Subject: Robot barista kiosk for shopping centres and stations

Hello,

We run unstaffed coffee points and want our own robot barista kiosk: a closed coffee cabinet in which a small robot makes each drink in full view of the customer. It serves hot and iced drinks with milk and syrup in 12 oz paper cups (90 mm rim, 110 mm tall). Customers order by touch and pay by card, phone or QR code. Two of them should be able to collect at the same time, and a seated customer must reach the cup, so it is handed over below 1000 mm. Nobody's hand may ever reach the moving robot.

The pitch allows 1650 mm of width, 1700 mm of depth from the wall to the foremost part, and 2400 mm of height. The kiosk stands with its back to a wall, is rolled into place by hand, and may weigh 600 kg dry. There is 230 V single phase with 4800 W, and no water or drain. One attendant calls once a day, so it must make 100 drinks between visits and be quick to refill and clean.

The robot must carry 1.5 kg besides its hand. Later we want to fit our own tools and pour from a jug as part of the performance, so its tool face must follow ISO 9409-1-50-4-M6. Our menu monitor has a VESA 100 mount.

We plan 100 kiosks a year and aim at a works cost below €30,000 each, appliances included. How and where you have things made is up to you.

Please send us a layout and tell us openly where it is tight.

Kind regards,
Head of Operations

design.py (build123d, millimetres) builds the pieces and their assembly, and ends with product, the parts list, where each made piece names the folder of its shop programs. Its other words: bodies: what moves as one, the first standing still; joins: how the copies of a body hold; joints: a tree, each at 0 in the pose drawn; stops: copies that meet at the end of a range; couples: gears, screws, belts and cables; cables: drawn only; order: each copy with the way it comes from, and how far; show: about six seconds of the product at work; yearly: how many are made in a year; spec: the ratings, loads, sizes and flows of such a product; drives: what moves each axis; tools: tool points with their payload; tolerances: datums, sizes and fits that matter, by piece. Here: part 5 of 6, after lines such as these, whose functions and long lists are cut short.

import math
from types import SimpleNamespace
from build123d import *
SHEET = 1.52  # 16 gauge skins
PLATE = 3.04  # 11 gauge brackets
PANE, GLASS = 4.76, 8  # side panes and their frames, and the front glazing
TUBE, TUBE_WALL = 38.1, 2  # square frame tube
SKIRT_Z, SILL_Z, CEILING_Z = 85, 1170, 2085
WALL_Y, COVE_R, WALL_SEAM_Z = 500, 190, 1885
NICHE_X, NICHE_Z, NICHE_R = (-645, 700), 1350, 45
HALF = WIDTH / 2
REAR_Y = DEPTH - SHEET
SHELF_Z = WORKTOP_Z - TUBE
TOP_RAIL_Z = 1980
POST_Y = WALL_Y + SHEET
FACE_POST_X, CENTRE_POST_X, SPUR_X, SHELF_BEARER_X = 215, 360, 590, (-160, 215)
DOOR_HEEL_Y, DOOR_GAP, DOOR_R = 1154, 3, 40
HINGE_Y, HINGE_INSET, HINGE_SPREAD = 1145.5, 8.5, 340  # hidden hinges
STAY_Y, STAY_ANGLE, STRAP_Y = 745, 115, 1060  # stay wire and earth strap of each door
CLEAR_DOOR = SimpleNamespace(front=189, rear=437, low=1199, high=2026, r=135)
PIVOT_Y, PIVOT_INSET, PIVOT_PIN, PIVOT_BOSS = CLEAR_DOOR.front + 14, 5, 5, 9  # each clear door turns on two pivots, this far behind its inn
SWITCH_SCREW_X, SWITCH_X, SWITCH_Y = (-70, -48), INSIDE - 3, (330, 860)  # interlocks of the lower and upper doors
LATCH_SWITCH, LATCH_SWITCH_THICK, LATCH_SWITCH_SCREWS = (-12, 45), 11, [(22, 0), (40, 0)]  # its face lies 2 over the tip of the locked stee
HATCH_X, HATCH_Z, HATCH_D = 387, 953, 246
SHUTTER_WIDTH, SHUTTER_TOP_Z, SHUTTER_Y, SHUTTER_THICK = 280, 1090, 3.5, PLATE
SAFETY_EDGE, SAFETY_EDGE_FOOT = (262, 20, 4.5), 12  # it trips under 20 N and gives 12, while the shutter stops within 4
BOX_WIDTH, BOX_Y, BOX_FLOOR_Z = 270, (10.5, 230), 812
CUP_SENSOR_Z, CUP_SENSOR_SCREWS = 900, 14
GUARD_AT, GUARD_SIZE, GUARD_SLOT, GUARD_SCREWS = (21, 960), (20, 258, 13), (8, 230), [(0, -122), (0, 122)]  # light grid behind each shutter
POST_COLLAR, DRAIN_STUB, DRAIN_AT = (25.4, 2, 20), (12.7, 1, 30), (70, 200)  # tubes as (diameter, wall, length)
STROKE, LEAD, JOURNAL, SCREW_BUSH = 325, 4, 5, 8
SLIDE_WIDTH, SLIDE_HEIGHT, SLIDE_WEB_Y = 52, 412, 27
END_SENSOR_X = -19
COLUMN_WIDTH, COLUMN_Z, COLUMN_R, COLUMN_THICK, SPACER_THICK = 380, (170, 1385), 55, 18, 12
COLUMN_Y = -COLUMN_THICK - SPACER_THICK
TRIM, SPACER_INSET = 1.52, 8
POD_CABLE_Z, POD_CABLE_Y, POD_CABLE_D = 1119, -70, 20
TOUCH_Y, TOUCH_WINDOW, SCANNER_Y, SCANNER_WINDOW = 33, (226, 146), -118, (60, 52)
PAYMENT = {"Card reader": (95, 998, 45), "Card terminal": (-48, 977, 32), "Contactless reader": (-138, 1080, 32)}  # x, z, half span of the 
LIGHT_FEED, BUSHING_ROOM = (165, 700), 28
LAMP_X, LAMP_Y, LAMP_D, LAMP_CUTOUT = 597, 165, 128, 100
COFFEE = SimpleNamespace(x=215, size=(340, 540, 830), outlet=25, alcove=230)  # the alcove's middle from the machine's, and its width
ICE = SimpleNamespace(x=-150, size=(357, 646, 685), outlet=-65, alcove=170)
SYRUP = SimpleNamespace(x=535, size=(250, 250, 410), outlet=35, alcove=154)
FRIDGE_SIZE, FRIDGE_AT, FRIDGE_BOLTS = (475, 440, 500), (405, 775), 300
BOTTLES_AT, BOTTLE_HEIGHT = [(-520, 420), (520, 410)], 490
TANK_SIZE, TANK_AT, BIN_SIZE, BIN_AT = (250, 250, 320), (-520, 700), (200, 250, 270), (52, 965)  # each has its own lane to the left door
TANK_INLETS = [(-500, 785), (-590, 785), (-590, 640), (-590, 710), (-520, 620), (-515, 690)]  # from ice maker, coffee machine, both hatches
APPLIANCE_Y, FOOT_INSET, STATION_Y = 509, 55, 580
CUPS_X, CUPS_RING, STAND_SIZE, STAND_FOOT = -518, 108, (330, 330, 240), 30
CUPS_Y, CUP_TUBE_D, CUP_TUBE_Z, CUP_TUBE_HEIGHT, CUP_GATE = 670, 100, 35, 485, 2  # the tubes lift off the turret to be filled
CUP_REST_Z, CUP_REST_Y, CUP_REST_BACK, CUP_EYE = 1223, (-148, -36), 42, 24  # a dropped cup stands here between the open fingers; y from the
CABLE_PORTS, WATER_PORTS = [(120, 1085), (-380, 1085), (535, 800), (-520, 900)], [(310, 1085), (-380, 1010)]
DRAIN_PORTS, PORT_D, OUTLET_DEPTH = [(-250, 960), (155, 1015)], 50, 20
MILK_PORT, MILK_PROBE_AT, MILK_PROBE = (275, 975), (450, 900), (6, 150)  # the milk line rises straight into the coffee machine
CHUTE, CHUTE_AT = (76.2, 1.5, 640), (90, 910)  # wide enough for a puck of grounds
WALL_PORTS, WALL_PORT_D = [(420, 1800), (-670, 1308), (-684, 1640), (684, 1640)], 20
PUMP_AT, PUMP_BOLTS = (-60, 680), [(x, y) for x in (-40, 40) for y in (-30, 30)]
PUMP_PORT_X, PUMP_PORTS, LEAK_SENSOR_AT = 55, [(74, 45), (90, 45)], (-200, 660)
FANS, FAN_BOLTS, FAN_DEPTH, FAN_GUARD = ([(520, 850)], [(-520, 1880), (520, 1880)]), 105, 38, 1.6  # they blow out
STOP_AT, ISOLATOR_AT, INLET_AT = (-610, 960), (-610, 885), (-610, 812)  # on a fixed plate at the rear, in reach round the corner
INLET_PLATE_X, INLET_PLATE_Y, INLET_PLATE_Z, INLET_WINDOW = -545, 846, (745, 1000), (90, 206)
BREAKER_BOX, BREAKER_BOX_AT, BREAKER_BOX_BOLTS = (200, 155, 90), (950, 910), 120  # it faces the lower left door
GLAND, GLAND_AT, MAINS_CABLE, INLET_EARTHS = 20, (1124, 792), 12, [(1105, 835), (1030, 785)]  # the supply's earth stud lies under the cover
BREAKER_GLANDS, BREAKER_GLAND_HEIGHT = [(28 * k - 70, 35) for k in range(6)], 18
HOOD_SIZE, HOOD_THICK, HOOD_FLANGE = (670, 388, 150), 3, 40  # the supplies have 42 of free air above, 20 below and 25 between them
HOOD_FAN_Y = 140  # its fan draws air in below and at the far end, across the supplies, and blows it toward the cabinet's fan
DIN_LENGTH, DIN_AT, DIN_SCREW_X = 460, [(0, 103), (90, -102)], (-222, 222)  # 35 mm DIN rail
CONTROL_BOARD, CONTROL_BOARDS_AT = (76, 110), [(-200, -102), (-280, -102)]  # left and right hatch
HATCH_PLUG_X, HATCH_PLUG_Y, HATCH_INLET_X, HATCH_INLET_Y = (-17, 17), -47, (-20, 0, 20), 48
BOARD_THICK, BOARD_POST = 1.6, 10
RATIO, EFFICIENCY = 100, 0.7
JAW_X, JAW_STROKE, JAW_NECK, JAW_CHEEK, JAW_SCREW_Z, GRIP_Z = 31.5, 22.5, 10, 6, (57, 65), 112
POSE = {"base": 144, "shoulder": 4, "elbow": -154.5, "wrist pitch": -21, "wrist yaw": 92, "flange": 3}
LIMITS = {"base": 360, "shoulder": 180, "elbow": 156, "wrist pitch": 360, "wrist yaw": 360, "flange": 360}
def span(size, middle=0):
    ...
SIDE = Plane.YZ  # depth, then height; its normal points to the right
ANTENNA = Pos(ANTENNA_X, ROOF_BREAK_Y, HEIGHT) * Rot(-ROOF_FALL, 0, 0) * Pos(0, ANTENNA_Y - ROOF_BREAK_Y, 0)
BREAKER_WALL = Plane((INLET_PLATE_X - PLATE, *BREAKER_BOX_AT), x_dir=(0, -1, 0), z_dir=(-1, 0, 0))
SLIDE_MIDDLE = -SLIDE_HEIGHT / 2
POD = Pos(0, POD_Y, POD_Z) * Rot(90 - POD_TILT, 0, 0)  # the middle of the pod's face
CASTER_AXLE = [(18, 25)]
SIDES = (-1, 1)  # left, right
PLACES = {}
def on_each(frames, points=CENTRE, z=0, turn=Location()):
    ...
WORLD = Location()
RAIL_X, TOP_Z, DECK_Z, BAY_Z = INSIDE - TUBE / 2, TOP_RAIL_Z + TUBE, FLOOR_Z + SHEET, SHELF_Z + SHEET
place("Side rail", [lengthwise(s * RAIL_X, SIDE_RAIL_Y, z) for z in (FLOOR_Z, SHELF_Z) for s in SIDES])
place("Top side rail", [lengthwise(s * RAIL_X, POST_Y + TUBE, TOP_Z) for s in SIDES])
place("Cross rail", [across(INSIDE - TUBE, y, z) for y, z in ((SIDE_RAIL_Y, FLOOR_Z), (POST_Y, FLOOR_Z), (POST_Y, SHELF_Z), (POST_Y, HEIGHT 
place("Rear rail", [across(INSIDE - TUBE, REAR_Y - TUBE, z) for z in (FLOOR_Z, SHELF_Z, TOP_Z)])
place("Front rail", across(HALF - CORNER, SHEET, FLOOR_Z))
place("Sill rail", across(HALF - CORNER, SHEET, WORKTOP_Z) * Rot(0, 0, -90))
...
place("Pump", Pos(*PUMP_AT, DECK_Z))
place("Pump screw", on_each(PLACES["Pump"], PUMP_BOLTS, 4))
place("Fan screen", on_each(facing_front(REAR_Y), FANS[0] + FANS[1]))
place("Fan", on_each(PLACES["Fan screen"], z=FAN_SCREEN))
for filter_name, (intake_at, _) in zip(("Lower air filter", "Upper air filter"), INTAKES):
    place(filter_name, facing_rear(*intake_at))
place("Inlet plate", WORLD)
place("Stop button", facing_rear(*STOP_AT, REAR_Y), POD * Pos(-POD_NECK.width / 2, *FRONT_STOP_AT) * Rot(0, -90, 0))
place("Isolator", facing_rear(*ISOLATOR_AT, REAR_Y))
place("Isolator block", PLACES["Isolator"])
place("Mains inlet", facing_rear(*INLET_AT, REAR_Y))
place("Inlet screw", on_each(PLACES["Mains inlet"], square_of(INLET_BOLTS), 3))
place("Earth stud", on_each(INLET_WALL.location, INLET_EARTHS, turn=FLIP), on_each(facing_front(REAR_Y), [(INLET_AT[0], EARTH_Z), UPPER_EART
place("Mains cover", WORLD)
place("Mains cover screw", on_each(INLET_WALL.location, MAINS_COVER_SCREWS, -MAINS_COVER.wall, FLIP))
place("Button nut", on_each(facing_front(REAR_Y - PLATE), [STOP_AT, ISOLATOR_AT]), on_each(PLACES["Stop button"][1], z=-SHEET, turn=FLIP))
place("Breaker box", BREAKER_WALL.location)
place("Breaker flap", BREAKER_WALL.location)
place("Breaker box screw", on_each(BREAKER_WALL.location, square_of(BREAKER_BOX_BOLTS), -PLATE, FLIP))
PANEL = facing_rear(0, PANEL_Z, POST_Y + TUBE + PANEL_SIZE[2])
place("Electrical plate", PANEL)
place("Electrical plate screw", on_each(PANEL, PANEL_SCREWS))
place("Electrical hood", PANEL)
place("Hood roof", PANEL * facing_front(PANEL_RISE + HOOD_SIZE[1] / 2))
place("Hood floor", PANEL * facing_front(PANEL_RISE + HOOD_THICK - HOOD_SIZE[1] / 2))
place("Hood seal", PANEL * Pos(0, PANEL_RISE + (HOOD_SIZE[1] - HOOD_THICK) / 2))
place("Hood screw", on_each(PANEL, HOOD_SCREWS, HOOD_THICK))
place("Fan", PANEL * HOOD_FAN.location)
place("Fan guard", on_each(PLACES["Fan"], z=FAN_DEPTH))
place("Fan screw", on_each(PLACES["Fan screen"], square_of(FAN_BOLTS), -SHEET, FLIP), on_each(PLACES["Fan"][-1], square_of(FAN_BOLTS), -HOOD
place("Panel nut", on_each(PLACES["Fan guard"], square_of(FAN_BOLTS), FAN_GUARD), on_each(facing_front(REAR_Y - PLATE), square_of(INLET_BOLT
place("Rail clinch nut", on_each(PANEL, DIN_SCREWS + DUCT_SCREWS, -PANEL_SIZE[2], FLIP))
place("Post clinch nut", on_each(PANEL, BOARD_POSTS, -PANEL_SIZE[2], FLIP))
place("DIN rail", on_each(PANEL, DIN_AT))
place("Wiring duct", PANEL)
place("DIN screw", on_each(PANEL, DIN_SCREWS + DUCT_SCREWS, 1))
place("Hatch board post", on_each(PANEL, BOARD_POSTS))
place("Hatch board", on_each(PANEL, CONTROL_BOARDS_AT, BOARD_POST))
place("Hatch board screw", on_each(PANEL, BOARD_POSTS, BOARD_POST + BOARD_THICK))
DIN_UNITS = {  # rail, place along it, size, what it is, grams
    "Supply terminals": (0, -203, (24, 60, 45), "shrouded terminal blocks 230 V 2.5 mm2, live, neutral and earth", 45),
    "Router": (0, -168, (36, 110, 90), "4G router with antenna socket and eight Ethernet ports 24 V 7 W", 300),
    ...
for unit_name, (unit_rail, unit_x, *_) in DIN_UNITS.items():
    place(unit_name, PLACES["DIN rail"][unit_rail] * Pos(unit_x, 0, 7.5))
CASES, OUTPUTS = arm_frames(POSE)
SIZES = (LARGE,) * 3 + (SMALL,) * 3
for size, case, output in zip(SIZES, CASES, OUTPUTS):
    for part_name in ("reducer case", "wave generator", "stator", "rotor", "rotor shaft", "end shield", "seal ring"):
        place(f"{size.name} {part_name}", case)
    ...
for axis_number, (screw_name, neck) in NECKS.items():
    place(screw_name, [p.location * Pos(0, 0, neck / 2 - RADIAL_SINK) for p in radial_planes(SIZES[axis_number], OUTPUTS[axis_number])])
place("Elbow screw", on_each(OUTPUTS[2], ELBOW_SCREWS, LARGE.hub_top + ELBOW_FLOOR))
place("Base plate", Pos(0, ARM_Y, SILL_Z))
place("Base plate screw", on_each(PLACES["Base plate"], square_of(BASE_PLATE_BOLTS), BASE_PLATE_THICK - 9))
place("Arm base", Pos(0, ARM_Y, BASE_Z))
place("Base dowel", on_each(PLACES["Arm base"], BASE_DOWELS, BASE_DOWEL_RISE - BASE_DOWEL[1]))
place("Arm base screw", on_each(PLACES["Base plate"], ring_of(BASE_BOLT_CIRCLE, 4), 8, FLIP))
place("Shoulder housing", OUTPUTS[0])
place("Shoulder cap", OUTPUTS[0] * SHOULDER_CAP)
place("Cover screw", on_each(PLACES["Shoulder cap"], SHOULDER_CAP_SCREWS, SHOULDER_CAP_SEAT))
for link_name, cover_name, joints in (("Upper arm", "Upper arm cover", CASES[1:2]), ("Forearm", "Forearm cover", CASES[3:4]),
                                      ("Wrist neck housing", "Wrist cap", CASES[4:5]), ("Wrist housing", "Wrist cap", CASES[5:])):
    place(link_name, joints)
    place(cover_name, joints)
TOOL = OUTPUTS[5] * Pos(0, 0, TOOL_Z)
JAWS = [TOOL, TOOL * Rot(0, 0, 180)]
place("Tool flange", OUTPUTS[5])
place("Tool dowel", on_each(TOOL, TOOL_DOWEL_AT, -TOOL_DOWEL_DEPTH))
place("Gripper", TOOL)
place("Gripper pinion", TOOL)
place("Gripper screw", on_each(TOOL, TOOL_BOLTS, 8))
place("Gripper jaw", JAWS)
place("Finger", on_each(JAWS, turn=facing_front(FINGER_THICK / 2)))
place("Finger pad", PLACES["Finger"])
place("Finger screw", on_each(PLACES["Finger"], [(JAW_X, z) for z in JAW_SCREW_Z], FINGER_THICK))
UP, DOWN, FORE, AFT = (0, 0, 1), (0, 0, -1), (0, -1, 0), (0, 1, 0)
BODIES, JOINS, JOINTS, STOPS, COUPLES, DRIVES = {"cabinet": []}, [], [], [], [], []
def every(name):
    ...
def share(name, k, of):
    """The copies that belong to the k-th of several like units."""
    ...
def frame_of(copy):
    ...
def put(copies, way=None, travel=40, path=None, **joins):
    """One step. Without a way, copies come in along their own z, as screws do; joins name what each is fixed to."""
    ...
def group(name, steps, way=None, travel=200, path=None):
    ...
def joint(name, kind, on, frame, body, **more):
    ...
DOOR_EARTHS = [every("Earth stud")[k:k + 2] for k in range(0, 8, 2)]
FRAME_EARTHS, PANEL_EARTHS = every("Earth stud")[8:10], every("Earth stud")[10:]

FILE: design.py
def weldment():
    """Frame, decks and fixed skins: MIG-welded tubes, stitch-welded sheet, seams ground flush before the powder coat.
    Stainless pieces are TIG-welded with 309L wire, pickled and masked; each pickup tray is welded tight, and so are shelf and worktop to the inner wall."""
    low, mid = every("Side rail")[:2], every("Side rail")[2:]
    steps = [{"put": ["Cross rail-2"]}, put(low, UP, weld="Cross rail-2"), put(["Cross rail-1", "Rear rail-1"], UP, weld=low),
             put(share("Shelf bearer", 0, 2), UP, weld=["Cross rail-2", "Rear rail-1"]),
             put(every("Spur"), UP, weld="Cross rail-1"), put("Front rail-1", FORE, weld=every("Spur"))]
    steps += [put(cap, DOWN, weld=tube) for cap, tube in zip(every("Tube cap"), [*low, "Front rail-1", "Front rail-1"])]
    steps += [put(f"Caster plate-{k + 1}", DOWN, weld=[low[k % 2], ("Cross rail-1", "Rear rail-1")[k // 2]]) for k in range(4)]
    steps += [put(f"Side post-{k + 1}", UP, weld=low[k]) for k in range(2)]
    steps += [put(every("Lower post"), UP, weld="Rear rail-1"), put(every("Centre post"), UP, weld="Cross rail-2"),
              put(every("Face post"), UP, weld="Front rail-1"), put("Floor-1", UP, 1050, weld=[*low, "Cross rail-2", "Rear rail-1", "Front rail-1"]),
              put("Inlet plate-1", (1, 0, 0), weld="Lower post-1"), put(FRAME_EARTHS, weld="Inlet plate-1"),
              put("Cross rail-3", UP, weld=every("Centre post")), put("Rear rail-2", UP, weld=every("Lower post")),
              put(every("Wall spacer"), weld="Rear rail-2")]
    steps += [put(mid[k], UP, weld=[f"Side post-{k + 1}", "Cross rail-3", "Rear rail-2"]) for k in range(2)]
    steps += [put(share("Shelf bearer", 1, 2), UP, weld=["Cross rail-3", "Rear rail-2"]), put("Sill rail-1", UP, weld=every("Face post")),
              put("Worktop rail-1", UP, weld=mid), put(every("Worktop bearer"), UP, weld=["Sill rail-1", "Worktop rail-1"]),
              put("Pedestal-1", UP, weld=share("Worktop bearer", 0, 2)), put(every("Upper post"), UP, weld="Rear rail-2")]
    steps += [put(f"Wall post-{k + 1}", UP, weld=mid[k]) for k in range(2)]
    steps += [put("Shelf-1", UP, 1050, weld=[*mid, "Cross rail-3", "Rear rail-2"]), put("Rear rail-3", UP, weld=every("Upper post")),
              put("Cross rail-4", UP, weld=every("Wall post")), put("Chute ferrule-1", path=[(0, 0, -50), (0, 320, 0)], weld="Shelf-1")]
    steps += [put(f"Top side rail-{k + 1}", UP, 180, weld=[f"Wall post-{k + 1}", "Rear rail-3"]) for k in range(2)]
    steps += [put([share("Stay stud", k, 4)[0], DOOR_EARTHS[k][0]], weld=rail) for k, rail in enumerate(mid + every("Top side rail"))]
    steps += [put("Inner wall-1", UP, 1050, weld=[*every("Wall post"), "Shelf-1"]),
              put("Worktop-1", FORE, 520, weld=["Sill rail-1", "Worktop rail-1", "Inner wall-1", *every("Worktop bearer")]),
              put(every("Lift collar"), FORE, 220, weld="Worktop-1"), put(share("Drain stub", 1, 2), path=[(0, 0, -50), (60, 0, 0), (0, -460, 0)], weld="Worktop-1"),
              put(every("Pickup box"), path=[(0, 0, -50), (0, -260, 0)], weld="Worktop-1")]
    for k, tray in enumerate(every("Pickup floor")):
        below = [f"Drain stub-{k + 1}", *share("Hanger stud", k, 4), *share("Hanger stud", k + 2, 4)]
        steps += group(f"tray {k + 1}", [{"put": [tray]}, put([f"Spill bar-{k + 1}", f"Post collar-{k + 1}"], UP, weld=tray), put(below, DOWN, weld=tray)], FORE, 260)
        JOINS.extend([piece, f"Pickup box-{k + 1}", "weld"] for piece in (tray, f"Spill bar-{k + 1}"))
    steps += [put(every("Window frame"), FORE, 520, weld=["Worktop-1", "Inner wall-1"])]
    steps += [put(f"Latch keeper-{k + 1}", FORE, 480, weld=f"Window frame-{k + 1}") for k in range(2)]
    JOINS.extend(["Ceiling-1", other, "weld"] for other in ("Inner wall-1", *every("Window frame")))
    JOINS.extend(["Front skin-1", other, "weld"] for other in ("Front rail-1", "Sill rail-1", "Worktop-1", *every("Side post"), *every("Face post")))
    steps += [*group("ceiling", [{"put": ["Ceiling-1"]}, put(every("Bead clinch nut"), press="Ceiling-1")], UP, 280),
              put("Glazing bar-1", FORE, 180, weld="Worktop-1"), put("Glazing bar-2", FORE, 180, weld="Ceiling-1"),
              *group("front skin", [{"put": ["Front skin-1"]}, put(every("Guide bar"), AFT, 180, weld="Front skin-1")], FORE, 180),
              put("Brow-1", FORE, 180, weld="Ceiling-1")]
    steps += [put(f"Side wall-{k + 1}", (s, 0, 0), weld=[low[k], mid[k], f"Top side rail-{k + 1}", f"Wall post-{k + 1}",
                                                        "Front skin-1", "Brow-1", "Worktop-1", "Ceiling-1"])
              for k, s in enumerate(SIDES)]
    return steps + [put("Roof-1", UP, 150, weld=["Brow-1", *every("Side wall")])]


def swing_until(reach, offset, face):
    """How far a leaf whose face lies that far from its axis turns until it meets an edge at (reach, offset)."""
    return round(180 - math.degrees(math.asin(face / math.hypot(reach, offset)) + math.atan2(offset, reach)), 1)

def service_doors():
    steps = []
    # Each range runs on until the heel meets the rear panel; the stay wire stops the door before that, at STAY_ANGLE
    swing = swing_until(REAR_Y - HINGE_Y, HINGE_INSET - SHEET, HINGE_INSET)
    for k, (level, side) in enumerate((level, side) for level in ("Lower", "Upper") for side in (0, 1)):
        name, leaf, out = f"{level.lower()} {('left', 'right')[side]}", f"{level} door-{side + 1}", Vector(SIDES[side], 0, 0)
        brackets, leaves, ribs = (share(n, k, 4) for n in ("Hinge bracket", "Hinge leaf", "Door stiffener"))
        lock = [f"{n}-{k + 1}" for n in ("Door lock", "Lock barrel", "Lock tongue", "Tongue screw")]
        rails, studs = share(f"{level} door rail", side, 2), [share("Stay stud", k, 4)[1], DOOR_EARTHS[k][1]]
        JOINS.extend([[leaf, other, "weld"] for other in leaves] + [[*pair, "weld"] for pair in zip(rails, leaves)] + [[lock[0], leaf, "snap"]])
        bench = [{"put": [leaf]}, put(rails, -out, weld=leaf), put(ribs, -out, weld=[leaf, *rails]), put(studs, weld=rails[side]),
                 *(put(list(pair), -out) for pair in zip(brackets, leaves)), put(lock[:2], out), put(lock[2], -out), put(lock[3])]
        steps += group(f"{name} door", bench, path=[(0, 15, 0), out * 50]) + [put(share("Hinge bolt", k, 4), travel=50)]
        joint(f"{name} door", "hinge", "cabinet", Plane(frame_of(leaves[0]).origin, z_dir=(0, 0, out.X)), [leaf, *leaves, *rails, *ribs, *studs, lock[0]],
              range=[0, swing], after={f"{name} lock": 90})
        joint(f"{name} lock", "hinge", f"{name} door", frame_of(lock[0]), lock[1:], holds_by=lock[:2])
        STOPS.extend([{"joint": f"{name} door", "at": 0, "between": [leaf, f"Side rail-{k + 1}"]},
                      {"joint": f"{name} door", "at": swing, "between": [leaf, f"{level} rear panel-1"]}])
    return steps


def clear_doors():
    steps, face = [], PIVOT_INSET + PANE
    swing = swing_until(PIVOT_Y - CLEAR_DOOR.front + DOOR_GAP, face, face)
    for k, side in enumerate(("left", "right")):
        pane, latch, out = f"Clear door-{k + 1}", [f"Latch-{k + 1}", f"Latch cam-{k + 1}"], Vector(SIDES[k], 0, 0)
        fixed, moving, pane_screws, latch_screws = (share(n, k, 2) for n in ("Pivot foot", "Pivot leaf", "Pane hinge screw", "Latch screw"))
        steps.append(put(pane, out))
        for n, pivot in enumerate(zip(fixed, moving)):
            way = [out * -40, frame_of(pivot[0]).y_dir * 60, (0, -260, 0)]
            steps += [put(list(pivot), path=way), put(share("Frame hinge screw", 2 * k + n, 4), path=way)]
        steps += [put(pane_screws), put(latch, -out), put(latch_screws)]
        steps += [put(share(name, k, 2), path=[out * -40, (0, -520, 0)]) for name in ("Switch spacer", "Latch switch", "Latch switch screw")]
        joint(f"{side} clear door", "hinge", "cabinet", Plane(frame_of(fixed[0]).origin, z_dir=(0, 0, -out.X)),
              [pane, *moving, *pane_screws, latch[0], *latch_screws], range=[0, swing], after={f"{side} latch": 90})
        joint(f"{side} latch", "hinge", f"{side} clear door", frame_of(latch[0]), latch[1:], holds_by=latch)
        STOPS.extend({"joint": f"{side} clear door", "at": end, "between": [pane, f"{other}-{k + 1}"]} for end, other in ((0, "Latch keeper"), (swing, "Window frame")))
    return steps


def hatches():
    steps = [put(seal, path=[(0, 2, 0), (0, 0, -330), (0, 320, 0), (s * 520, 0, 0)], glue="Front skin-1") for seal, s in zip(every("Hatch seal"), SIDES)]
    for k, s in enumerate(SIDES):
        steps += [put(share("Shutter guide", k, 2), path=[(0, 13, 0), (0, 0, -330), (0, 320, 0), (s * 540, 0, 0)]),
                  *(put(share(name, k, 2), path=[(0, 320, 0), (0, 0, -150), (s * 540, 0, 0)]) for name in ("Guide washer", "Guide screw"))]
    steps += [put(bar, path=[frame_of(bar).z_dir * 3, (0, 300, 0)]) for bar in every("Light grid")]
    for screw in every("Light grid screw"):  # through the hatch
        head, out = frame_of(screw).origin, frame_of(screw).z_dir
        steps.append(put(screw, path=[out * BOX_WIDTH / 2, (0, 0, HATCH_Z - head.Z), (0, -60, 0)]))
    steps += [put(every("Cup sensor")[:2], AFT), put(every("Cup sensor screw")[:4])]
    for k, (name, drop) in enumerate(zip(SLIDE_NAMES, SLIDE_DROPS)):
        def own(*names):
            return [copy for n in names for copy in share(n, k, 4)]
        side, out = k % 2, (SIDES[k % 2] * 520, 0, 0)
        bench = [{"put": own("Slide bracket")}, put(own("Screw bush"), path=[(0, 0, -10), (0, -60, 0)], glue=own("Slide bracket")),
                 put(own("Guide rail", "Carriage"), FORE, 60), put(own("Rail screw")), put(own("End sensor"), FORE, 60), put(own("End sensor screw")),
                 *group(f"{name} nut", [{"put": own("Nut block")}, put(own("Lead nut"), DOWN), put(own("Lead nut screw"))], FORE, 60),
                 put(own("Carriage screw")), put(own("Stepper", "Lead screw"), DOWN, 420), put(own("Stepper screw"), travel=12)]
        way_in = [(0, 0, -12), (0, 30, 0), (0, 0, -30), (0, 290 if k < 2 else 190, 0), out]
        hung = [*group(name, bench, path=way_in), put(own("Hanger nut"), path=[(0, 0, -80), (0, 330, 0), out])]
        if k < 2:
            shutter, edge, *bolts = load = [f"Shutter-{side + 1}", f"Safety edge-{side + 1}", *share("Shutter screw", side, 2)]
            steps += [*group(f"{name} leaf", [{"put": [shutter]}, put(edge, AFT, glue=shutter)], path=[(0, 0, -350), (0, 320, 0), out]),
                      *hung, put(bolts, path=[(0, 320, 0), out])]
        else:
            post, post_screw, platform, platform_screw, lid = (f"{n}-{side + 1}" for n in ("Lift post", "Lift post screw", "Lift platform", "Platform screw", "Lift lid"))
            pins, masts, mast_screws, lid_screws = (share(n, side, 2) for n in ("Post dowel", "Lift mast", "Mast screw", "Lid screw"))
            load = [post, post_screw, platform, platform_screw, lid, *pins, *masts, *mast_screws, *lid_screws]
            from_above = [(0, 0, 40 + drop), (0, -220, 0)]
            steps += [*hung, *group(f"{name} post", [{"put": [post]}, put(pins[0], DOWN, press=post), put(pins[1], UP, press=post)], path=[(0, 0, 420 + drop), (0, -200, 0)]),
                      put(post_screw), *group(f"{name} platform", [{"put": [platform]}, put(masts), put(mast_screws)], path=from_above), put(platform_screw, path=from_above)]
            steps += [put("Cup-1", path=from_above, rests=platform)] if side == 0 else []
            steps += [put(lid, path=[(0, 0, 20), (0, -220, 0)]), put(lid_screws)]
        joint(name, "slide", "cabinet", Plane(BLOCKS[k]), own("Carriage", "Nut block", "Carriage screw", "Lead nut", "Lead nut screw") + load,
              range=[drop - STROKE, drop])
        joint(f"{name} screw", "hinge", "cabinet", Plane(SLIDES[k]), own("Lead screw"))
        STOPS.extend({"joint": name, "at": end, "between": own("Carriage", "Guide rail")} for end in (drop - STROKE, drop))
        COUPLES.append({"follows": f"{name} screw", "drive": name, "ratio": -360 / LEAD, "between": own("Lead screw", "Lead nut"), "unit": True})
        DRIVES.append({"joint": name, "by": own("Stepper", "Lead screw"), "rated": 50, "peak": 80, "speed": 100})
    BODIES["left lift"].append("Cup-1")
    steps += [put(stay, path=[(0, 300, 0), (s * 520, 0, 0)]) for stay, s in zip(every("Slide stay"), SIDES)]
    return steps + [put(every(name)) for name in ("Stay foot screw", "Slide washer", "Slide foot screw")]


AXES = list(POSE)
LINKS = ["cabinet", *AXES]  # each link's body is named after the axis that moves it


def drive_steps(k, housing):
    """Builds joint k into its housing: stator, reducer and rotor from the front; end shield, brake, encoders and board from the rear."""
    j, name, front = SIZES[k], AXES[k], Plane(CASES[k]).z_dir
    rear = -front

    def own(*names):
        return [copy for n in names for copy in (share(n, k, 6) if n in PLACES else share(f"{j.name} {n}", k % 3, 3))]
    case_body, output_body = (LINKS[k + 1], LINKS[k]) if name == "shoulder" else (LINKS[k], LINKS[k + 1])
    BODIES.setdefault(case_body, []).extend(own("reducer case", "stator", "end shield", "seal ring", "O-ring", "flange screw", "brake", "driver board",
                                                "Tail bearing outer", "Brake screw", "Long post", "Board screw"))
    BODIES.setdefault(output_body, []).extend(own("reducer output", "output hub", "cable tube", "hub screw", "hub dowel", "Output encoder ring"))
    axis = Plane(CASES[k])
    joint(name, "hinge", LINKS[k], axis, [], range=[s * LIMITS[name] - POSE[name] for s in SIDES])
    joint(f"{name} rotor", "hinge", case_body, axis, own("wave generator", "rotor shaft", "rotor", "rotor screw", "Tail bearing inner", "brake disc", "Motor encoder ring", "Tube bush"))
    COUPLES.append({"follows": f"{name} rotor", "drive": name, "ratio": RATIO if name == "shoulder" else -RATIO, "between": own("wave generator", "reducer output"), "unit": True})
    DRIVES.append({"joint": name, "by": own("stator", "rotor"), "rated": min(j.gear_torque, round(j.motor_torque * RATIO * EFFICIENCY)),
                   "peak": j.peak, "speed": 180, "brake": True})
    JOINS.append([*own("Tail bearing inner", "rotor shaft"), "press"])
    shaft = [{"put": own("rotor shaft")}, put(own("Tube bush"), rear, press=own("rotor shaft"))]
    hub = [{"put": own("output hub")}, put(own("cable tube"), rear, press=own("output hub")), put(own("hub dowel"), front, press=own("output hub"))]
    gear = [{"put": own("reducer case", "reducer output", "wave generator")}, put(own("O-ring"), rear), *group(f"{name} shaft", shaft, rear, 40),
            put(own("rotor screw"), travel=50), put(own("rotor"), rear, 50, glue=own("rotor shaft")), put(own("Tail bearing outer", "Tail bearing inner"), rear)]
    return [put(own("stator"), front, 80, glue=housing), *group(f"{name} gear", gear, front, 100), put(own("flange screw")),
            put(own("end shield"), rear, 50), put(own("Long post")), put(own("brake", "brake disc"), rear), put(own("Brake screw")),
            put(own("Motor encoder ring"), rear, glue=own("rotor shaft")),
            *group(f"{name} hub", hub, front, 120), put(own("hub screw")),
            put(own("Output encoder ring"), rear, glue=own("cable tube")), put(own("driver board"), rear), put(own("Board screw")),
            put(own("seal ring"), front)]


def arm():
    def driven(name, housing, joints):
        BODIES.setdefault(name, []).append(housing)
        return [{"put": [housing]}, *(step for k in joints for step in drive_steps(k, housing))]

    def covered(name, housing, lid):
        BODIES[name].append(lid)
        return [put(lid, -frame_of(lid).z_dir, snap=housing)]

    def link(name, housing, lid, joints, way):
        return group(f"{name} link", driven(name, housing, joints) + covered(name, housing, lid), way, 60)

    def neck(body, copies):
        BODIES[body].extend(copies)
        return [put(copy, travel=20) for copy in copies]
    ways = [Plane(case).z_dir for case in CASES]
    steps = [{"put": ["Base plate-1"]}, put(every("Base dowel"), press="Base plate-1"), put("Arm socket-1"), put("Gland nut-1"),
             *group("foot", [{"put": ["Arm base-1"]}, *drive_steps(0, "Arm base-1")], UP, 60), put(every("Arm base screw"))]
    steps += [put("Shoulder housing-1"), *neck("base", every("Long neck screw"))]
    steps += link("shoulder", "Upper arm-1", "Upper arm cover-1", [1, 2], -ways[1]) + neck("base", every("Large neck screw"))
    steps += [put("Shoulder cap-1"), put(every("Cover screw"))]
    BODIES["base"].extend(["Shoulder housing-1", "Shoulder cap-1", *every("Cover screw")])
    hand = driven("elbow", "Forearm-1", [3])
    hand += link("wrist pitch", "Wrist neck housing-1", "Wrist cap-1", [4], ways[3]) + neck("wrist pitch", every("Wrist neck screw"))
    hand += link("wrist yaw", "Wrist housing-1", "Wrist cap-2", [5], ways[4]) + neck("wrist yaw", every("Small neck screw"))
    hand += [put("Tool flange-1"), *neck("flange", every("Flange neck screw")), put("Tool dowel-1"),
             put(["Gripper-1", "Gripper pinion-1", *every("Gripper jaw")]), put(every("Gripper screw"), travel=70)]
    BODIES["flange"].extend(["Tool flange-1", "Tool dowel-1", "Gripper-1", *every("Gripper screw")])
    for k, name in enumerate(("grip", "second jaw")):
        jaw, finger, pad, bolts = f"Gripper jaw-{k + 1}", f"Finger-{k + 1}", f"Finger pad-{k + 1}", share("Finger screw", k, 2)
        hand += [put(finger), put(bolts), put(pad, glue=finger)]
        joint(name, "slide", "flange", Plane((JAWS[k] * Pos(JAW_X, 0, 43.5)).position, z_dir=-Plane(JAWS[k]).x_dir), [jaw, finger, pad, *bolts], range=[0, JAW_STROKE])
        STOPS.extend({"joint": name, "at": end, "between": [jaw, "Gripper-1"]} for end in (0, JAW_STROKE))
    joint("grip pinion", "hinge", "flange", Plane(TOOL), ["Gripper pinion-1"])
    COUPLES.append({"follows": "grip pinion", "drive": "grip", "ratio": math.degrees(1 / 4), "between": ["Gripper pinion-1", "Gripper jaw-1"], "unit": True})
    COUPLES.append({"follows": "second jaw", "drive": "grip pinion", "ratio": math.radians(4), "between": ["Gripper jaw-2", "Gripper pinion-1"], "unit": True})
    DRIVES.append({"joint": "grip", "by": ["Gripper-1", "Gripper pinion-1"], "rated": 20, "peak": 40, "speed": 50, "brake": True})
    steps += group("forearm and wrist", hand, ways[2], 60) + [put(every("Elbow screw"), travel=60)] + covered("elbow", "Forearm-1", "Forearm cover-1")
    BODIES["elbow"].extend(every("Elbow screw"))
    steps = group("arm", steps, path=[(0, 0, 30), (0, -600, 0)]) + [put(every("Base plate screw"), path=[(0, 0, 65), (0, -400, 0)])]
    return steps + [put("Arm plug-1", path=[(0, 0, -250), (0, 150, 0), (900, 0, 0)])]


def fan_steps(k):
    return [put(f"Fan-{k + 1}"), put(f"Fan guard-{k + 1}"), put(share("Fan screw", k, 4), travel=60), put(share("Panel nut", k, 5))]


def casters():
    steps = []
    for k, corner in enumerate(("front left", "front right", "rear left", "rear right")):
        plate, body, wheel = (f"{name}-{k + 1}" for name in ("Caster", "Caster body", "Caster wheel"))
        steps.append(put([plate, body, wheel], DOWN))
        joint(f"{corner} swivel", "hinge", "cabinet", Plane(CASTERS[k]).offset(SKIRT_Z - 10), [body])
        joint(f"{corner} wheel", "hinge", f"{corner} swivel", Plane(CASTERS[k] * SIDE.location * Pos(*CASTER_AXLE[0])), [wheel])
    return steps + [put(every("Caster screw"), travel=90)]


def fittings():
    """Electrics, appliances and screens, all loaded before the glazing and the rear panels close the cabinet."""
    plate = [{"put": ["Electrical plate-1"]}, put(every("Rail clinch nut") + every("Post clinch nut"), press="Electrical plate-1"),
             put([*every("DIN rail"), "Wiring duct-1"]), put(every("DIN screw"), travel=50), put(every("Hatch board post")),
             put(every("Hatch board")), put(every("Hatch board screw"))]
    plate += [put(f"{name}-1", travel=140, snap=f"DIN rail-{rail + 1}") for name, (rail, *_) in DIN_UNITS.items()]
    round_chute = [(0, 142, 0), (-250, 0, 0), (0, 0, -80), (-950, 0, 0)]
    steps = group("electrical plate", [*plate, put("Hood seal-1", glue="Electrical plate-1")], path=round_chute) + [put(every("Electrical plate screw"))]
    hood = [{"put": ["Electrical hood-1"]}, put("Hood roof-1", UP, glue="Electrical hood-1"), put("Hood floor-1", DOWN, glue="Electrical hood-1"), *fan_steps(3)]
    steps += [put(every("Shelf grommet"), snap="Shelf-1"), put(every("Wall grommet")[:len(WALL_PORTS)], snap="Inner wall-1"),
              put(every("Wall grommet")[len(WALL_PORTS):] + every("Payment grommet"), snap="Front skin-1"), put("Stock window-1", AFT, 680, glue="Inner wall-1"),
              put(every("Door switch")), put("Pump-1"), put(every("Pump screw"), travel=120)]
    left_door = [(0, -60, 0), (-200, 0, 0)]
    steps += [put(["Stop button-1", "Isolator-1", "Mains inlet-1"], travel=70), put(every("Inlet screw")),
              put([*every("Button nut")[:2], *share("Panel nut", 4, 5)], path=left_door), put("Isolator block-1", path=left_door),
              put("Cable gland-1"), put("Gland nut-2", path=[(-20, 0, 0), *left_door]),
              put(["Breaker box-1", "Breaker flap-1"], path=[(-22, 0, 0), (0, 0, -20), (-200, 0, 0)]), put(every("Breaker box screw")),
              put("Mains cover-1", path=[(0, -39, 0), (-200, 0, 0)]), put(every("Mains cover screw"), travel=200),
              put("Antenna-1"), put("Gland nut-3", path=[Plane(ANTENNA).z_dir * -200, (300, 0, 0)]),
              *(put(bumper, press=tube) for bumper, tube in zip(every("Wall bumper"), every("Wall spacer")))]
    steps += [put(share("Switch screw", k, 4), path=[(0, 0, 70), (SIDES[k % 2] * 140, 0, 0)]) for k in range(4)]
    menu_nuts, stand_nuts = every("Bracket nut")[:2], every("Bracket nut")[2:]
    steps += group("menu screen", [{"put": ["Menu bracket-1"]}, put(menu_nuts, weld="Menu bracket-1"), put(["Menu screen-1", "Menu picture-1"]),
                                   put(every("VESA screw"))], FORE, 520)
    steps += [put(every("Menu bracket screw")), put("Niche light-1", FORE, glue="Inner wall-1")]
    for k in (1, 2):
        steps.append(put([f"Downlight-{k}", f"Downlight lens-{k}"], DOWN, 50))
        JOINS.append([f"Downlight-{k}", "Ceiling-1", "snap"])
    steps += group("cup dispenser", [{"put": ["Dispenser stand-1"]}, put(stand_nuts, path=[(0, 0, 20), (0, 340, 0)], weld="Dispenser stand-1"),
                                     put("Cup rest-1", FORE, 140, weld="Dispenser stand-1"), put("Cup sensor-3", AFT, 220), put(share("Cup sensor screw", 2, 3), travel=140),
                                     put("Cup dispenser-1", UP), put(every("Dispenser screw"))], path=[(0, 0, 55), (30, 0, 0), (0, 660, 0)])
    steps.append(put("Sill seal-1", path=[(0, 660, 0)], glue="Inner wall-1"))
    steps += [put(machine, path=[(0, 0, 12), (0, 660, 0)]) for machine in ("Ice maker-1", ["Coffee machine-1", "Coffee machine trim-1"], "Syrup dispenser-1")]
    steps += [put(every(name), path=[(0, 0, -55), (60, 0, 0), (0, 660, 0)]) for name in ("Sealing washer", "Shelf screw")]
    steps += [put("Cup grid-1", path=[(0, 0, 20), (0, -660, 0)], rests="Coffee machine-1"),
              *(put(tray, path=[(0, 0, 45), (0, -660, 0)], rests=f"{name}-1") for tray, name in zip(every("Drip tray"), ("Ice maker", "Syrup dispenser"))),
              put("Refrigerator-1", path=[(0, 0, 12), (0, 620, 0)]), put(every("Refrigerator screw"), travel=60),
              put("Milk probe-1", path=[(0, 0, 160), (320, 0, 0)], rests="Refrigerator-1")]
    return steps + group("hood", hood, path=round_chute) + [put(every("Hood screw"), travel=180), put("Leak sensor-1", glue="Floor-1")]

def supplies():
    """What the operator changes goes in through the side doors, once all that is fixed is in place."""
    steps = []
    for k in (0, 1, 4, 2, 3):  # filled outside, and set on the turret through the upper left door
        tube = f"Cup tube-{k + 1}"
        filled = [{"put": [tube]}, put(f"Cup stack-{k + 1}", UP, CUP_TUBE_HEIGHT, rests=tube), put(f"Cup tube lid-{k + 1}", rests=tube)]
        steps += group(tube.lower(), filled, path=[(0, 0, 40), (0, 130, 0), (-420, 0, 0)])
    for bottle, cap, s in zip(every("Water bottle"), every("Suction cap"), SIDES):
        steps += group(bottle.lower(), [{"put": [bottle]}, put(cap, UP, BOTTLE_HEIGHT, rests=bottle)], path=[(0, 0, 55), (s * 400, 0, 0)])
        JOINS.append([bottle, "Floor-1", "rests"])
    # The chute tips over the refrigerator and leaves by the lower right door, to be washed
    chute = [{"put": ["Grounds chute-1"]}, put("Chute ferrule-2", UP, weld="Grounds chute-1"), put("Chute gasket-1")]
    steps += group("chute", chute, path=[(1100, 0, 0)])
    steps[-1]["turn"] = {"at": (CHUTE_AT[0] - 50, CHUTE_AT[1], 790), "axis": AFT, "angle": 90}
    steps += [put(half, path=[(0, s * 50, 0), (0, 0, -150), (750, 0, 0)], clamp=every("Chute ferrule")) for s, half in zip(SIDES, ("Chute clamp jaw-1", "Chute clamp-1"))]
    JOINS.append(["Bin sled-1", "Floor-1", "rests"])
    steps.append(put("Waste tank-1", path=[(0, 0, 5), (-400, 0, 0)], rests="Floor-1"))
    return steps + group("grounds bin", [{"put": ["Bin sled-1"]}, put("Grounds bin-1", rests="Bin sled-1")], (-1, 0, 0), 920)


def front():
    ahead = Plane(POD).z_dir
    face = [{"put": ["Pod face-1"]}, put(every("Pod post"), -ahead, glue="Pod face-1"), put(["Touch screen-1", "Touch picture-1"], -ahead, 60),
            put("Scanner-1", -ahead, 60, glue="Pod face-1"), put(["Screen frame-1", "Scanner wedge-1"], ahead, glue="Pod face-1")]
    JOINS.extend([["Touch screen-1", "Pod face-1", "glue"], ["Touch picture-1", "Touch screen-1", "glue"], ["Pod plate-1", "Pod neck-1", "weld"]])
    pod = [{"put": ["Pod mount-1"]}, put(every("Pod neck nut"), weld="Pod mount-1"), put("Pod neck-1", FORE, weld="Pod mount-1"),
           *group("pod plate", [{"put": ["Pod plate-1"]}, put(every("Pod plate nut"), weld="Pod plate-1")], ahead, 40),
           put("Pod grommet-1", path=[(0, -20, 0), (0, 0, 50), ahead * 120], snap="Pod mount-1"),
           put("Stop button-2", travel=50), put("Button nut-3", path=[(110, 0, 0), ahead * 150]),
           put("Pod shell-1", ahead), put(every("Pod shell washer"), travel=60), put(every("Pod shell screw"), travel=60),
           *group("pod face", face, ahead, 60), put(share("Pod face screw", 1, 2)),
           *(put(screw, path=[ahead * -30, (s * 120, 0, 0)]) for s, screw in zip(SIDES, every("Pod face screw")))]
    column = [{"put": ["Column fascia-1"]}, put("Column spacer-1", AFT, glue="Column fascia-1"), put("Column trim-1", FORE, glue="Column fascia-1")]
    pane = [{"put": ["Front glazing-1"]}, put("Glazing tape-1", DOWN, glue="Front glazing-1"), put("Glazing tape-2", UP, glue="Front glazing-1")]
    steps = [*group("front glazing", pane, FORE, 180), put(every("Glazing bead"), FORE, 180), put(share("Bead screw", 0, 2)), put(share("Bead screw", 1, 2)),
             put("Column light-1", FORE, glue="Front skin-1"), put(every("Bezel"), FORE, glue="Front skin-1")]
    column += [*group("pod", pod, FORE, 60), put(every("Pod washer")), put(every("Pod bolt"))]
    steps += [*group("column", column, FORE, 40), put(every("Sill bolt"), path=[(0, 90, 0), (0, 0, -200), (0, 240, 0), (950, 0, 0)]),
              put(every("Column screw"), path=[(0, 320, 0), (950, 0, 0)]), put(["Card reader-1", "Card terminal-1"], FORE),
              put(["Contactless reader-1", "Reader ring-1", "Reader pad-1"], path=[(0, -5, 0), (-200, 0, 0)]),
              put(every("Payment screw"), path=[(0, 320, 0), (0, 0, -150), (950, 0, 0)]), put("Brow light-1", FORE, 180, glue="Brow-1")]
    for k, s in enumerate(SIDES):
        steps += [put(f"Sill light-{k + 1}", (s, -1, 0), glue="Front skin-1"), put(f"Side light-{k + 1}", (s, 0, 0), glue=f"Side wall-{k + 1}")]
    return steps


def rear_panels():
    steps = []
    for k, level in enumerate(("Lower", "Upper")):
        panel = [{"put": [f"{level} rear panel-1"]}, put(PANEL_EARTHS[k], weld=f"{level} rear panel-1")]
        for fan in range(k, k + len(FANS[k])):
            panel += [put(f"Fan screen-{fan + 1}"), *fan_steps(fan)]
        steps += group(f"{level.lower()} rear panel", panel, AFT, 200)
        steps += [put(share("Rear panel screw", k, 2)), put(f"{level} air filter-1", magnet=f"{level} rear panel-1")]
    return steps


ORDER = weldment() + hatches() + casters() + fittings() + clear_doors() + arm() + front() + supplies() + service_doors() + rear_panels()


# ---- Cables and hoses
CABLES = []


def route(d, corners, body="cabinet", frame=WORLD):
    """Points and directions along straight runs that are joined by bends of a little over three diameters."""
    points = [(frame * Pos(*p)).position for p in corners]
    ways = [(b - a).normalized() for a, b in zip(points, points[1:])]
    through = [[body, points[0], ways[0]]]
    for p, a, b in zip(points[1:], ways, ways[1:]):
        back = 3.2 * d * math.tan(math.radians(a.get_angle(b)) / 2)
        through += [[body, p - a * back, a], [body, p + b * back, b]]
    return through + [[body, points[-1], ways[-1]]]


def cable(d, colour, *routes):
    CABLES.append({"d": d, "finish": f"{colour} rubber", "through": [point for part in routes for point in part]})


def twin(d, colour, corners, body="cabinet", frame=WORLD):
    """A live core and its return, side by side."""
    for s, shade in zip(SIDES, (colour, "blue")):
        cable(d, shade, route(d, [[c + s * 0.4 * d for c in p] for p in corners], body, frame))


def lay(d, colour, start, *moves):
    """A sheathed cable or hose in the cabinet, or a pair of cores if it is red; each move is one or two axes and where along them the run ends."""
    corners = [tuple(start)]
    for axes, values in zip(moves[::2], moves[1::2]):
        ends = dict(zip(axes, values if len(axes) > 1 else [values]))
        corners.append(tuple(ends.get(axis, c) for axis, c in zip("xyz", corners[-1])))
    if colour == "red":
        twin(d, colour, corners)
    else:
        cable(d, colour, route(d, corners))


def loom(*moves):
    """A bundle that is tied to the frame every 150 mm; gives the moves of one cable after another, side by side. The ties aren't drawn"""
    for k in range(16):
        aside = dict(zip("xyz", (k % 4, (k + k // 4) % 4, k // 4)))
        yield [item for axis, value in zip(moves[::2], moves[1::2]) for item in (axis, value + 4.5 * (aside[axis] - 1.5))]


def terminal(name, slot, outer=False, height=28):
    """A terminal of a rail unit on the electrical plate, in line with a slot of the duct."""
    rail, x, (_, h, _), *_ = DIN_UNITS[name]
    x, y = DIN_AT[rail][0] + x, DIN_AT[rail][1]
    return 20 * (round(x / 20) + slot), y + math.copysign(h / 2, y) * (1 if outer else -1), height


def outlet(name, slot, height=28):
    return (PANEL * Pos(*terminal(name, slot, True, height))).position


def panel_wiring():
    """Cores of 3.6 across are 2.5 mm2, those of 2.5 are 1 mm2."""
    heavy = [("Arm supply", 1, "Drive contactor", -1, "red"), ("Drive contactor", 1, "Second contactor", 0, "red"),
             ("Second contactor", 1, "Arm controller", -3, "red"), ("Logic supply", 0, "Terminal row", 0, "orange")]
    light = [("Supply terminals", 0, "Arm supply", -1, "brown"), ("Supply terminals", 0, "Logic supply", -1, "brown"),
             ("Terminal row", 1, "Safety relay", 1, "orange"), ("Terminal row", -1, "PLC", 0, "orange"), ("Terminal row", -1, "Router", 0, "orange"),
             ("Terminal row", 0, "Arm controller", 2, "orange"), ("Terminal row", 1, "Pump relay", 0, "orange"),
             ("Safety relay", 0, "Drive contactor", 0, "yellow"), ("Safety relay", 1, "Second contactor", -1, "yellow"),
             ("PLC", -2, "Arm controller", 3, "grey"), ("Arm controller", -2, "Router", 0, "grey"), ("PLC", 1, "Terminal row", 1, "grey"),
             ("PLC", -3, "Pump relay", 0, "grey"), ("Safety relay", 1, "Arm controller", 1, "yellow"), ("Safety relay", 0, "PLC", 2, "yellow")]
    for k, (first, a, second, b, colour) in enumerate(heavy + light):
        lane, height = 5 * (k % 5 - 2), 17 + 6 * (k // 5)
        start, end = terminal(first, a, height=height), terminal(second, b, height=height)
        twin(3.6 if k < len(heavy) else 2.5, colour, [start, (start[0], lane, height), (end[0], lane, height), end], frame=PANEL)
    feeds = (("Safety relay", 0, "red"), ("Safety relay", 1, "yellow"), ("PLC", -1, "grey"))  # each hatch's own supply, permits and steps
    for k, (board_x, board_y) in enumerate(CONTROL_BOARDS_AT):
        for (source, slot, colour), inlet, lane in zip(feeds, HATCH_INLET_X, (13, 0, -13)):
            start, x = terminal(source, slot, height=11 + 4 * k), board_x + inlet
            twin(2.5, colour, [start, *((*p, start[2]) for p in ((start[0], lane), (x, lane), (x, -28))), (x, board_y + HATCH_INLET_Y, 17)], frame=PANEL)
    start, x = terminal("Terminal row", -1, height=35), 35 - HOOD_SIZE[0] / 2
    twin(2, "red", [start, (start[0], 14, 35), (x, 14, 35), (x, HOOD_FAN_Y - 60, 35)], frame=PANEL)  # to the plug of the hood's fan


UNDER_SHELF, UNDER_HOOD, PAST_PLATE, ON_FLOOR = SHELF_Z - TUBE - 14, 659, 396, DECK_Z + 11
COFFEE_PORT, ICE_PORT, SYRUP_PORT, CUPS_PORT = CABLE_PORTS
COFFEE_BACK, ICE_SIDE, SYRUP_BACK = APPLIANCE_Y + COFFEE.size[1], ICE.x - ICE.size[0] / 2, APPLIANCE_Y + SYRUP.size[1]
# Looms on the left and right: down a centre post to the floor, up it to a worktop bearer, and under the shelf to a port
TO_FLOOR = [loom("x", s * PAST_PLATE, "y", POST_Y - 12, "x", s * 345, "z", ON_FLOOR) for s in SIDES]
TO_WORKTOP = [loom("x", s * PAST_PLATE, "y", POST_Y - 14, "z", SHELF_Z - 12, "x", s * 100) for s in SIDES]
TO_PORT = [loom("z", UNDER_SHELF, "x", x, "y", port[1], "x", port[0]) for x, port in zip((-190, 215), (CUPS_PORT, SYRUP_PORT))]
# The free terminals of the units that many cables leave
FUSED = (outlet("Terminal row", -1.1 + 0.3 * (k % 9), 12 + 8 * (k // 9)) for k in range(36))
SAFE = (outlet("Safety relay", -0.5 + 0.4 * (k % 4), 14 + 7 * (k // 4)) for k in range(24))
INPUTS = (outlet("PLC", -3.2 + 0.45 * (k % 12), 20 + 14 * (k // 12)) for k in range(24))
NETWORK = (outlet("Router", -1.1 + 0.2 * (k % 2), 26 + 10 * (k // 2)) for k in range(6))


def beside_hood(side, clear=12):
    """Out of the hood's floor and past the end of the electrical plate."""
    return "z", UNDER_HOOD, "x", SIDES[side] * (PAST_PLATE + clear)


def mains_wiring():
    def lug(copy):
        return frame_of(copy).from_local_coords((0, 0, 3))
    earth, coffee, ice, syrup, fridge, supplies = (BREAKER_WALL.from_local_coords((x, BREAKER_BOX[1] / 2 + BREAKER_GLAND_HEIGHT, z)) for x, z in BREAKER_GLANDS)
    frame, strap, lower, upper = map(lug, FRAME_EARTHS + PANEL_EARTHS)
    gland, feed = INLET_PLATE_X - 9, (PANEL * Pos(*terminal("Supply terminals", 0, height=32))).position
    twin(4.2, "brown", [(INLET_AT[0], REAR_Y - y, z) for y, z in ((30, INLET_AT[1]), (50, INLET_AT[1]), (50, ISOLATOR_AT[1] - 27))])
    bend = ISOLATOR_AT[0] + 38
    twin(4.2, "brown", [(x, GLAND_AT[0], z) for x, z in ((ISOLATOR_AT[0] + 22.5, ISOLATOR_AT[1]), (bend, ISOLATOR_AT[1]), (bend, GLAND_AT[1]), (gland, GLAND_AT[1]))])
    lay(MAINS_CABLE, "black", (gland, *GLAND_AT), "x", INLET_PLATE_X + 65, "yz", BREAKER_BOX_AT, "x", INLET_PLATE_X - PLATE + BREAKER_GLAND_HEIGHT)
    lay(7, "black", supplies, "z", 1068, "x", -175, "y", feed.Y, "x", -PAST_PLATE - 26, "z", UNDER_HOOD - 12, "x", feed.X, "z", feed.Z)
    lay(7, "black", fridge, "z", 1052, "x", -145, "y", 842, "x", 400, "z", DECK_Z + FRIDGE_SIZE[2])
    mains = [(coffee, "z", 1062, "x", -130), (ice, "z", 1062, "x", -440), (syrup, "z", 1064, "x", -118)]
    serial = [(next(FUSED), *beside_hood(x > 0, 18), "z", 1086, "x", x) for x in (205, -160, 230)]
    for d, colour, starts, shift in ((8, "black", mains, -9), (4, "grey", serial, 9)):  # mains of three cores, four to the syrup dispenser, then RS-232
        lay(d, colour, *starts[0], "y", COFFEE_PORT[1], "x", COFFEE_PORT[0] + shift, "z", 1220, "y", COFFEE_BACK)
        lay(d, colour, *starts[1], "y", ICE_PORT[1] + shift, "x", ICE_PORT[0], "z", 1220, "x", ICE_SIDE)
        lay(d, colour, *starts[2], "y", SYRUP_PORT[1] + shift, "x", SYRUP_PORT[0] - 14, "z", 1220, "y", SYRUP_BACK)
    lay(4, "green", (INLET_AT[0], REAR_Y - 30, INLET_AT[1] - 9), "y", frame.Y, "xz", (frame.X - 2, frame.Z + 6))
    lay(4, "green", frame - (0, 0, 6), "x", bend - 16, "yz", GLAND_AT, "x", gland)
    lay(4, "green", next(FUSED), *beside_hood(0, 6), "z", 1074, "x", -195, "y", earth.Y, "x", earth.X, "z", earth.Z)
    lay(4, "green", strap - (0, 0, 6), "z", lower.Z - 100, "xy", (lower.X, lower.Y), "z", lower.Z - 6)
    lay(4, "green", upper - (6, 0, 0), "x", -666, "y", STRAP_Y, "z", TOP_RAIL_Z - 3, "x", 6 - RAIL_X)
    for k, name in enumerate(("lower left", "lower right", "upper left", "upper right")):  # each hangs in a loop while its door is shut
        s = SIDES[k % 2]
        for studs, finish, slack in ((DOOR_EARTHS[k], "green rubber", 120), (share("Stay stud", k, 4), "stainless steel", 0)):
            a, b = (lug(stud) - (6 * s, 0, 0) for stud in studs)
            hinge = Axis((s * (HALF - HINGE_INSET), HINGE_Y, 0), (0, 0, s))
            length = (a - hinge.position - (b - hinge.position).rotate(Axis.Z, s * STAY_ANGLE)).length + slack
            inner, outer = s * (RAIL_X - 36), s * (RAIL_X - 10)
            low = (a.Z + b.Z + abs(a.X + b.X - 2 * inner) - length) / 2 - 8
            way = route(3, [a, (inner, a.Y, a.Z), (inner, a.Y, low), (outer, a.Y, low), (outer, a.Y, b.Z), b])
            for point in way[-2:]:
                point[0] = f"{name} door"
            CABLES.append({"d": 3, "finish": finish, "through": way})


def bay_wiring():
    """Above the shelf: cup dispenser, lights, menu screen, fans and interlocks."""
    def from_below(side):
        return *beside_hood(side), *next(TO_PORT[side])
    menu_port, niche_port, *latch_ports = WALL_PORTS
    lay(4, "grey", next(FUSED), *from_below(0), "z", BAY_Z + STAND_SIZE[2] + 35, "y", CUPS_Y + 160)
    lay(3, "grey", next(INPUTS), *from_below(0), "z", CUP_REST_Z + CUP_EYE, "y", CUPS_Y + CUP_REST_Y[1] + SHEET + 20)
    lay(2, "red", next(FUSED), *from_below(0), "z", BAY_Z + 14, "x", niche_port[0], "y", CUPS_Y, "z", niche_port[1], "y", WALL_Y - 4, "x", NICHE_X[0] - 8)
    for k, source in enumerate((FUSED, NETWORK)):
        lay(4, "black", next(source), *from_below(1), "z", BAY_Z + 24 + 5 * k, "x", 680, "y", 560 + 5 * k, "z", menu_port[1] + 5 * k - 2.5, "x", menu_port[0], "y", 453)
    for k, s in enumerate(SIDES):
        lay(2, "red", next(FUSED), *from_below(k), "z", BAY_Z + 14, "x", s * 695, "y", 546, "z", CEILING_Z + 13, "y", 300, "x", s * LAMP_X, "y", LAMP_Y + LAMP_CUTOUT / 2)
        lay(2, "red", next(FUSED), *from_below(k), "z", BAY_Z + 14, "x", s * 670, "y", REAR_Y - 20, "z", FANS[1][k][1], "x", FANS[1][k][0] + s * 60)
        lay(3, "yellow", next(SAFE), *from_below(k), "z", BAY_Z + 38, "y", SWITCH_Y[1], "x", s * (SWITCH_X - 30))
        nose = frame_of(f"Latch switch-{k + 1}").from_local_coords((31, 0, LATCH_SWITCH_THICK))
        lay(3, "yellow", next(SAFE), *from_below(k), "z", BAY_Z + 18, "x", s * 688, "y", 546, "z", latch_ports[k][1], "xy", (s * 680, 515), "y", nose.Y, "x", nose.X)
    lay(2, "red", next(FUSED), *beside_hood(1, 6), "z", UNDER_SHELF + 10, "x", 225, "y", REAR_Y - 20, "x", FANS[0][0][0], "z", FANS[0][0][1] + 60)
    lay(4, "yellow", next(SAFE), *beside_hood(0, 0), "z", 1062, "x", -108, "y", 1095, "x", STOP_AT[0], "z", STOP_AT[1], "y", REAR_Y - 45)
    stud = (ANTENNA * Pos(0, 0, -12)).position
    lay(4, "black", next(NETWORK), *from_below(1), "z", BAY_Z + 46, "x", 672, "y", 572, "z", stud.Z - 30, "x", stud.X, "y", stud.Y, "z", stud.Z)  # coax


def front_wiring():
    """Slides, hatch sensors, column and pod."""
    def to_floor(side):
        return "z", UNDER_HOOD, *next(TO_FLOOR[side])
    boards = on_each(PANEL, CONTROL_BOARDS_AT, BOARD_POST + 3.6)
    for k, slide in enumerate(SLIDES):
        at, web = slide.position, slide.position.Y + SLIDE_WEB_Y
        lay(4, "black", (boards[k % 2] * Pos(HATCH_PLUG_X[k // 2], HATCH_PLUG_Y)).position, *to_floor(k % 2), "y", 250, "xy", (at.X, web + 25), "z", at.Z - SLIDE_HEIGHT - 41, "y", web)
        for end, z in enumerate(span(STROKE, at.Z + SLIDE_MIDDLE)):
            source = SAFE if end == (k < 2) else INPUTS  # a shut shutter and a lowered lift are guards
            lay(2.5, "grey", next(source), *to_floor(k % 2), "y", 250, "xy", (at.X - 10 - 4 * end, web + 25), "z", z + 8,
                "x", at.X - 36, "y", web - 6, "x", at.X + END_SENSOR_X - 4)
    for k, s in enumerate(SIDES):  # the safety edge's two cores are taped down the shutter's back, and hang on in a loop
        for shift, colour in ((-1, "brown"), (1, "blue")):
            tip, y, low = s * HATCH_X + SAFETY_EDGE[0] / 2, SHUTTER_Y + SHUTTER_THICK + 1, 440 - shift
            down, up = tip - 4 + shift, tip - 60 - shift
            lay(1.6, colour, next(SAFE), *to_floor(k), "y", 250, "xy", (up - 30, 20), "z", 660 - shift, "x", up, "z", 630)
            CABLES[-1]["through"] += route(1.6, [(up, 20, 600), (up, 20, low), (down, y, low), (down, y, 600)])[1:-1]
            CABLES[-1]["through"] += route(1.6, [(down, y, BOX_FLOOR_Z - 20), (down, y, SHUTTER_TOP_Z - SAFETY_EDGE_FOOT + 2)], SLIDE_NAMES[k])
    for k, s in enumerate(SIDES):
        to_box = loom("x", s * PAST_PLATE, "y", POST_Y - 34, "z", CUP_SENSOR_Z, "y", 330)
        lay(3, "grey", next(INPUTS), "z", UNDER_HOOD, *next(to_box), "y", BOX_Y[1] + 20)
        for x in span(BOX_WIDTH + GUARD_SIZE[2], s * HATCH_X):
            lay(3, "yellow", next(SAFE), "z", UNDER_HOOD, *next(to_box), "xy", (x, BOX_Y[1] + 30), "y", GUARD_AT[0] + GUARD_SIZE[0] / 2)
        lay(3, "yellow", next(SAFE), *to_floor(k), "y", 265, "x", s * 650, "yz", (SWITCH_Y[0], DECK_Z + 30), "x", s * (SWITCH_X - 30))
    for x, z, _ in PAYMENT.values():
        for shift, colour, source in ((-2.2, "black", FUSED), (2.2, "grey", NETWORK)):
            lay(4, colour, next(source), "z", UNDER_HOOD, *next(TO_WORKTOP[x > 0]), "y", 60, "xz", (x + shift, z), "y", COLUMN_Y)
    # One feed lights all the cyan strips, which plug into each other end to end
    lay(2, "red", next(FUSED), *to_floor(1), "y", 250, "x", FACE_POST_X, "y", 46, "z", LIGHT_FEED[1], "x", LIGHT_FEED[0], "y", -8,
        "x", COLUMN_WIDTH / 2 - SPACER_INSET + 0.5)
    behind, edge = -26, TOUCH_Y - 85
    stop = frame_of("Stop button-2").from_local_coords((0, 0, -45))
    lay(3, "yellow", next(SAFE), "z", UNDER_HOOD, *next(TO_WORKTOP[0]), "y", 90, "xz", (0, POD_CABLE_Z + 4), "y", COLUMN_Y - 12,
        "yz", (stop.Y, stop.Z), "x", stop.X)
    for x, colour, source in ((-2.5, "orange", FUSED), (2.5, "grey", NETWORK)):
        lay(4, colour, next(source), "z", UNDER_HOOD, *next(TO_WORKTOP[1]), "y", 90 - x, "xz", (x, POD_CABLE_Z), "y", 0)
        CABLES[-1]["through"] += route(4, [(x, 0, POD_CABLE_Z), (x, COLUMN_Y - 30, POD_CABLE_Z),
                                           *((POD * Pos(x, *p)).position for p in ((POD_CABLE_Y, -100), (POD_CABLE_Y, behind), (edge, behind)))])[1:]
    twin(2, "black", [(25, edge, behind), (25, SCANNER_Y + 31, behind)], frame=POD)

def plumbing():
    """Food-grade hoses: suction, delivery, milk, and drains that fall all the way to the tank; then the cables of pump and level switches."""
    (coffee, ice), tank_top, cap_z = WATER_PORTS, DECK_Z + TANK_SIZE[2], DECK_Z + BOTTLE_HEIGHT
    ports = [(PUMP_AT[1] + y, DECK_Z + z) for y, z in PUMP_PORTS]
    for s, (x, y), (port_y, port_z) in zip(SIDES, BOTTLES_AT, ports):
        lay(8, "white", (x, y, cap_z + 25), "z", 720, "xy", (s * 372, POST_Y - 26), "z", port_z, "x", -290 - 10 * s, "y", port_y, "x", PUMP_AT[0] - PUMP_PORT_X)
        lay(3, "grey", next(INPUTS), "z", UNDER_HOOD - 12, "x", s * 450, "y", y, "x", x - s * 31)
    risers = [((PUMP_AT[0] + PUMP_PORT_X, *port), "x", CHUTE_AT[0] + 5 - 10 * k, "z", 480, "y", CHUTE_AT[1] - 58, "z", 1074 - 34 * k) for k, port in enumerate(ports)]
    lay(8, "white", *risers[0], "x", 215, "y", coffee[1], "x", coffee[0] - 8, "z", 1180, "y", COFFEE_BACK)
    lay(8, "white", *risers[1], "x", -160, "y", ice[1], "x", ice[0], "z", 1190, "x", ICE_SIDE)
    fridge_top = DECK_Z + FRIDGE_SIZE[2]
    lay(20, "black", (*MILK_PORT, fridge_top), "z", BAY_Z + OUTLET_DEPTH)  # milk hose and rinse hose in one foam sleeve
    lay(3, "grey", next(INPUTS), "z", fridge_top + 16, "x", MILK_PROBE_AT[0], "y", MILK_PROBE_AT[1] - 8)
    lay(25, "grey", (*DRAIN_PORTS[0], BAY_Z + OUTLET_DEPTH), "z", 600, "xyz", (*TANK_INLETS[0], 545), "z", tank_top)
    lay(25, "grey", (*DRAIN_PORTS[1], BAY_Z + OUTLET_DEPTH), "z", 960, "xz", (-320, 610), "xyz", (*TANK_INLETS[1], 545), "z", tank_top)
    for stub, inlet, lane, bend_x in zip(PLACES["Drain stub"], TANK_INLETS[2:], (-310, 320, -230, 230), (-310, -250, -230, -150)):
        lay(16, "grey", (stub * Pos(0, 0, DRAIN_STUB[2])).position, "z", 700, "xyz", (lane, POST_Y - 30, 610), "xyz", (bend_x, 600, 575), "xyz", (*inlet, 535), "z", tank_top)
    lay(3, "grey", next(INPUTS), "z", UNDER_HOOD - 30, "xy", (TANK_AT[0] + 60, TANK_AT[1] + 20), "z", tank_top - 10)
    lay(3, "grey", next(INPUTS), "z", DECK_Z + 7, "xy", (LEAK_SENSOR_AT[0], LEAK_SENSOR_AT[1] - 12))
    lay(2, "red", outlet("Pump relay", 0), "z", DECK_Z + 42, "x", PUMP_AT[0], "y", PUMP_AT[1] - 50)
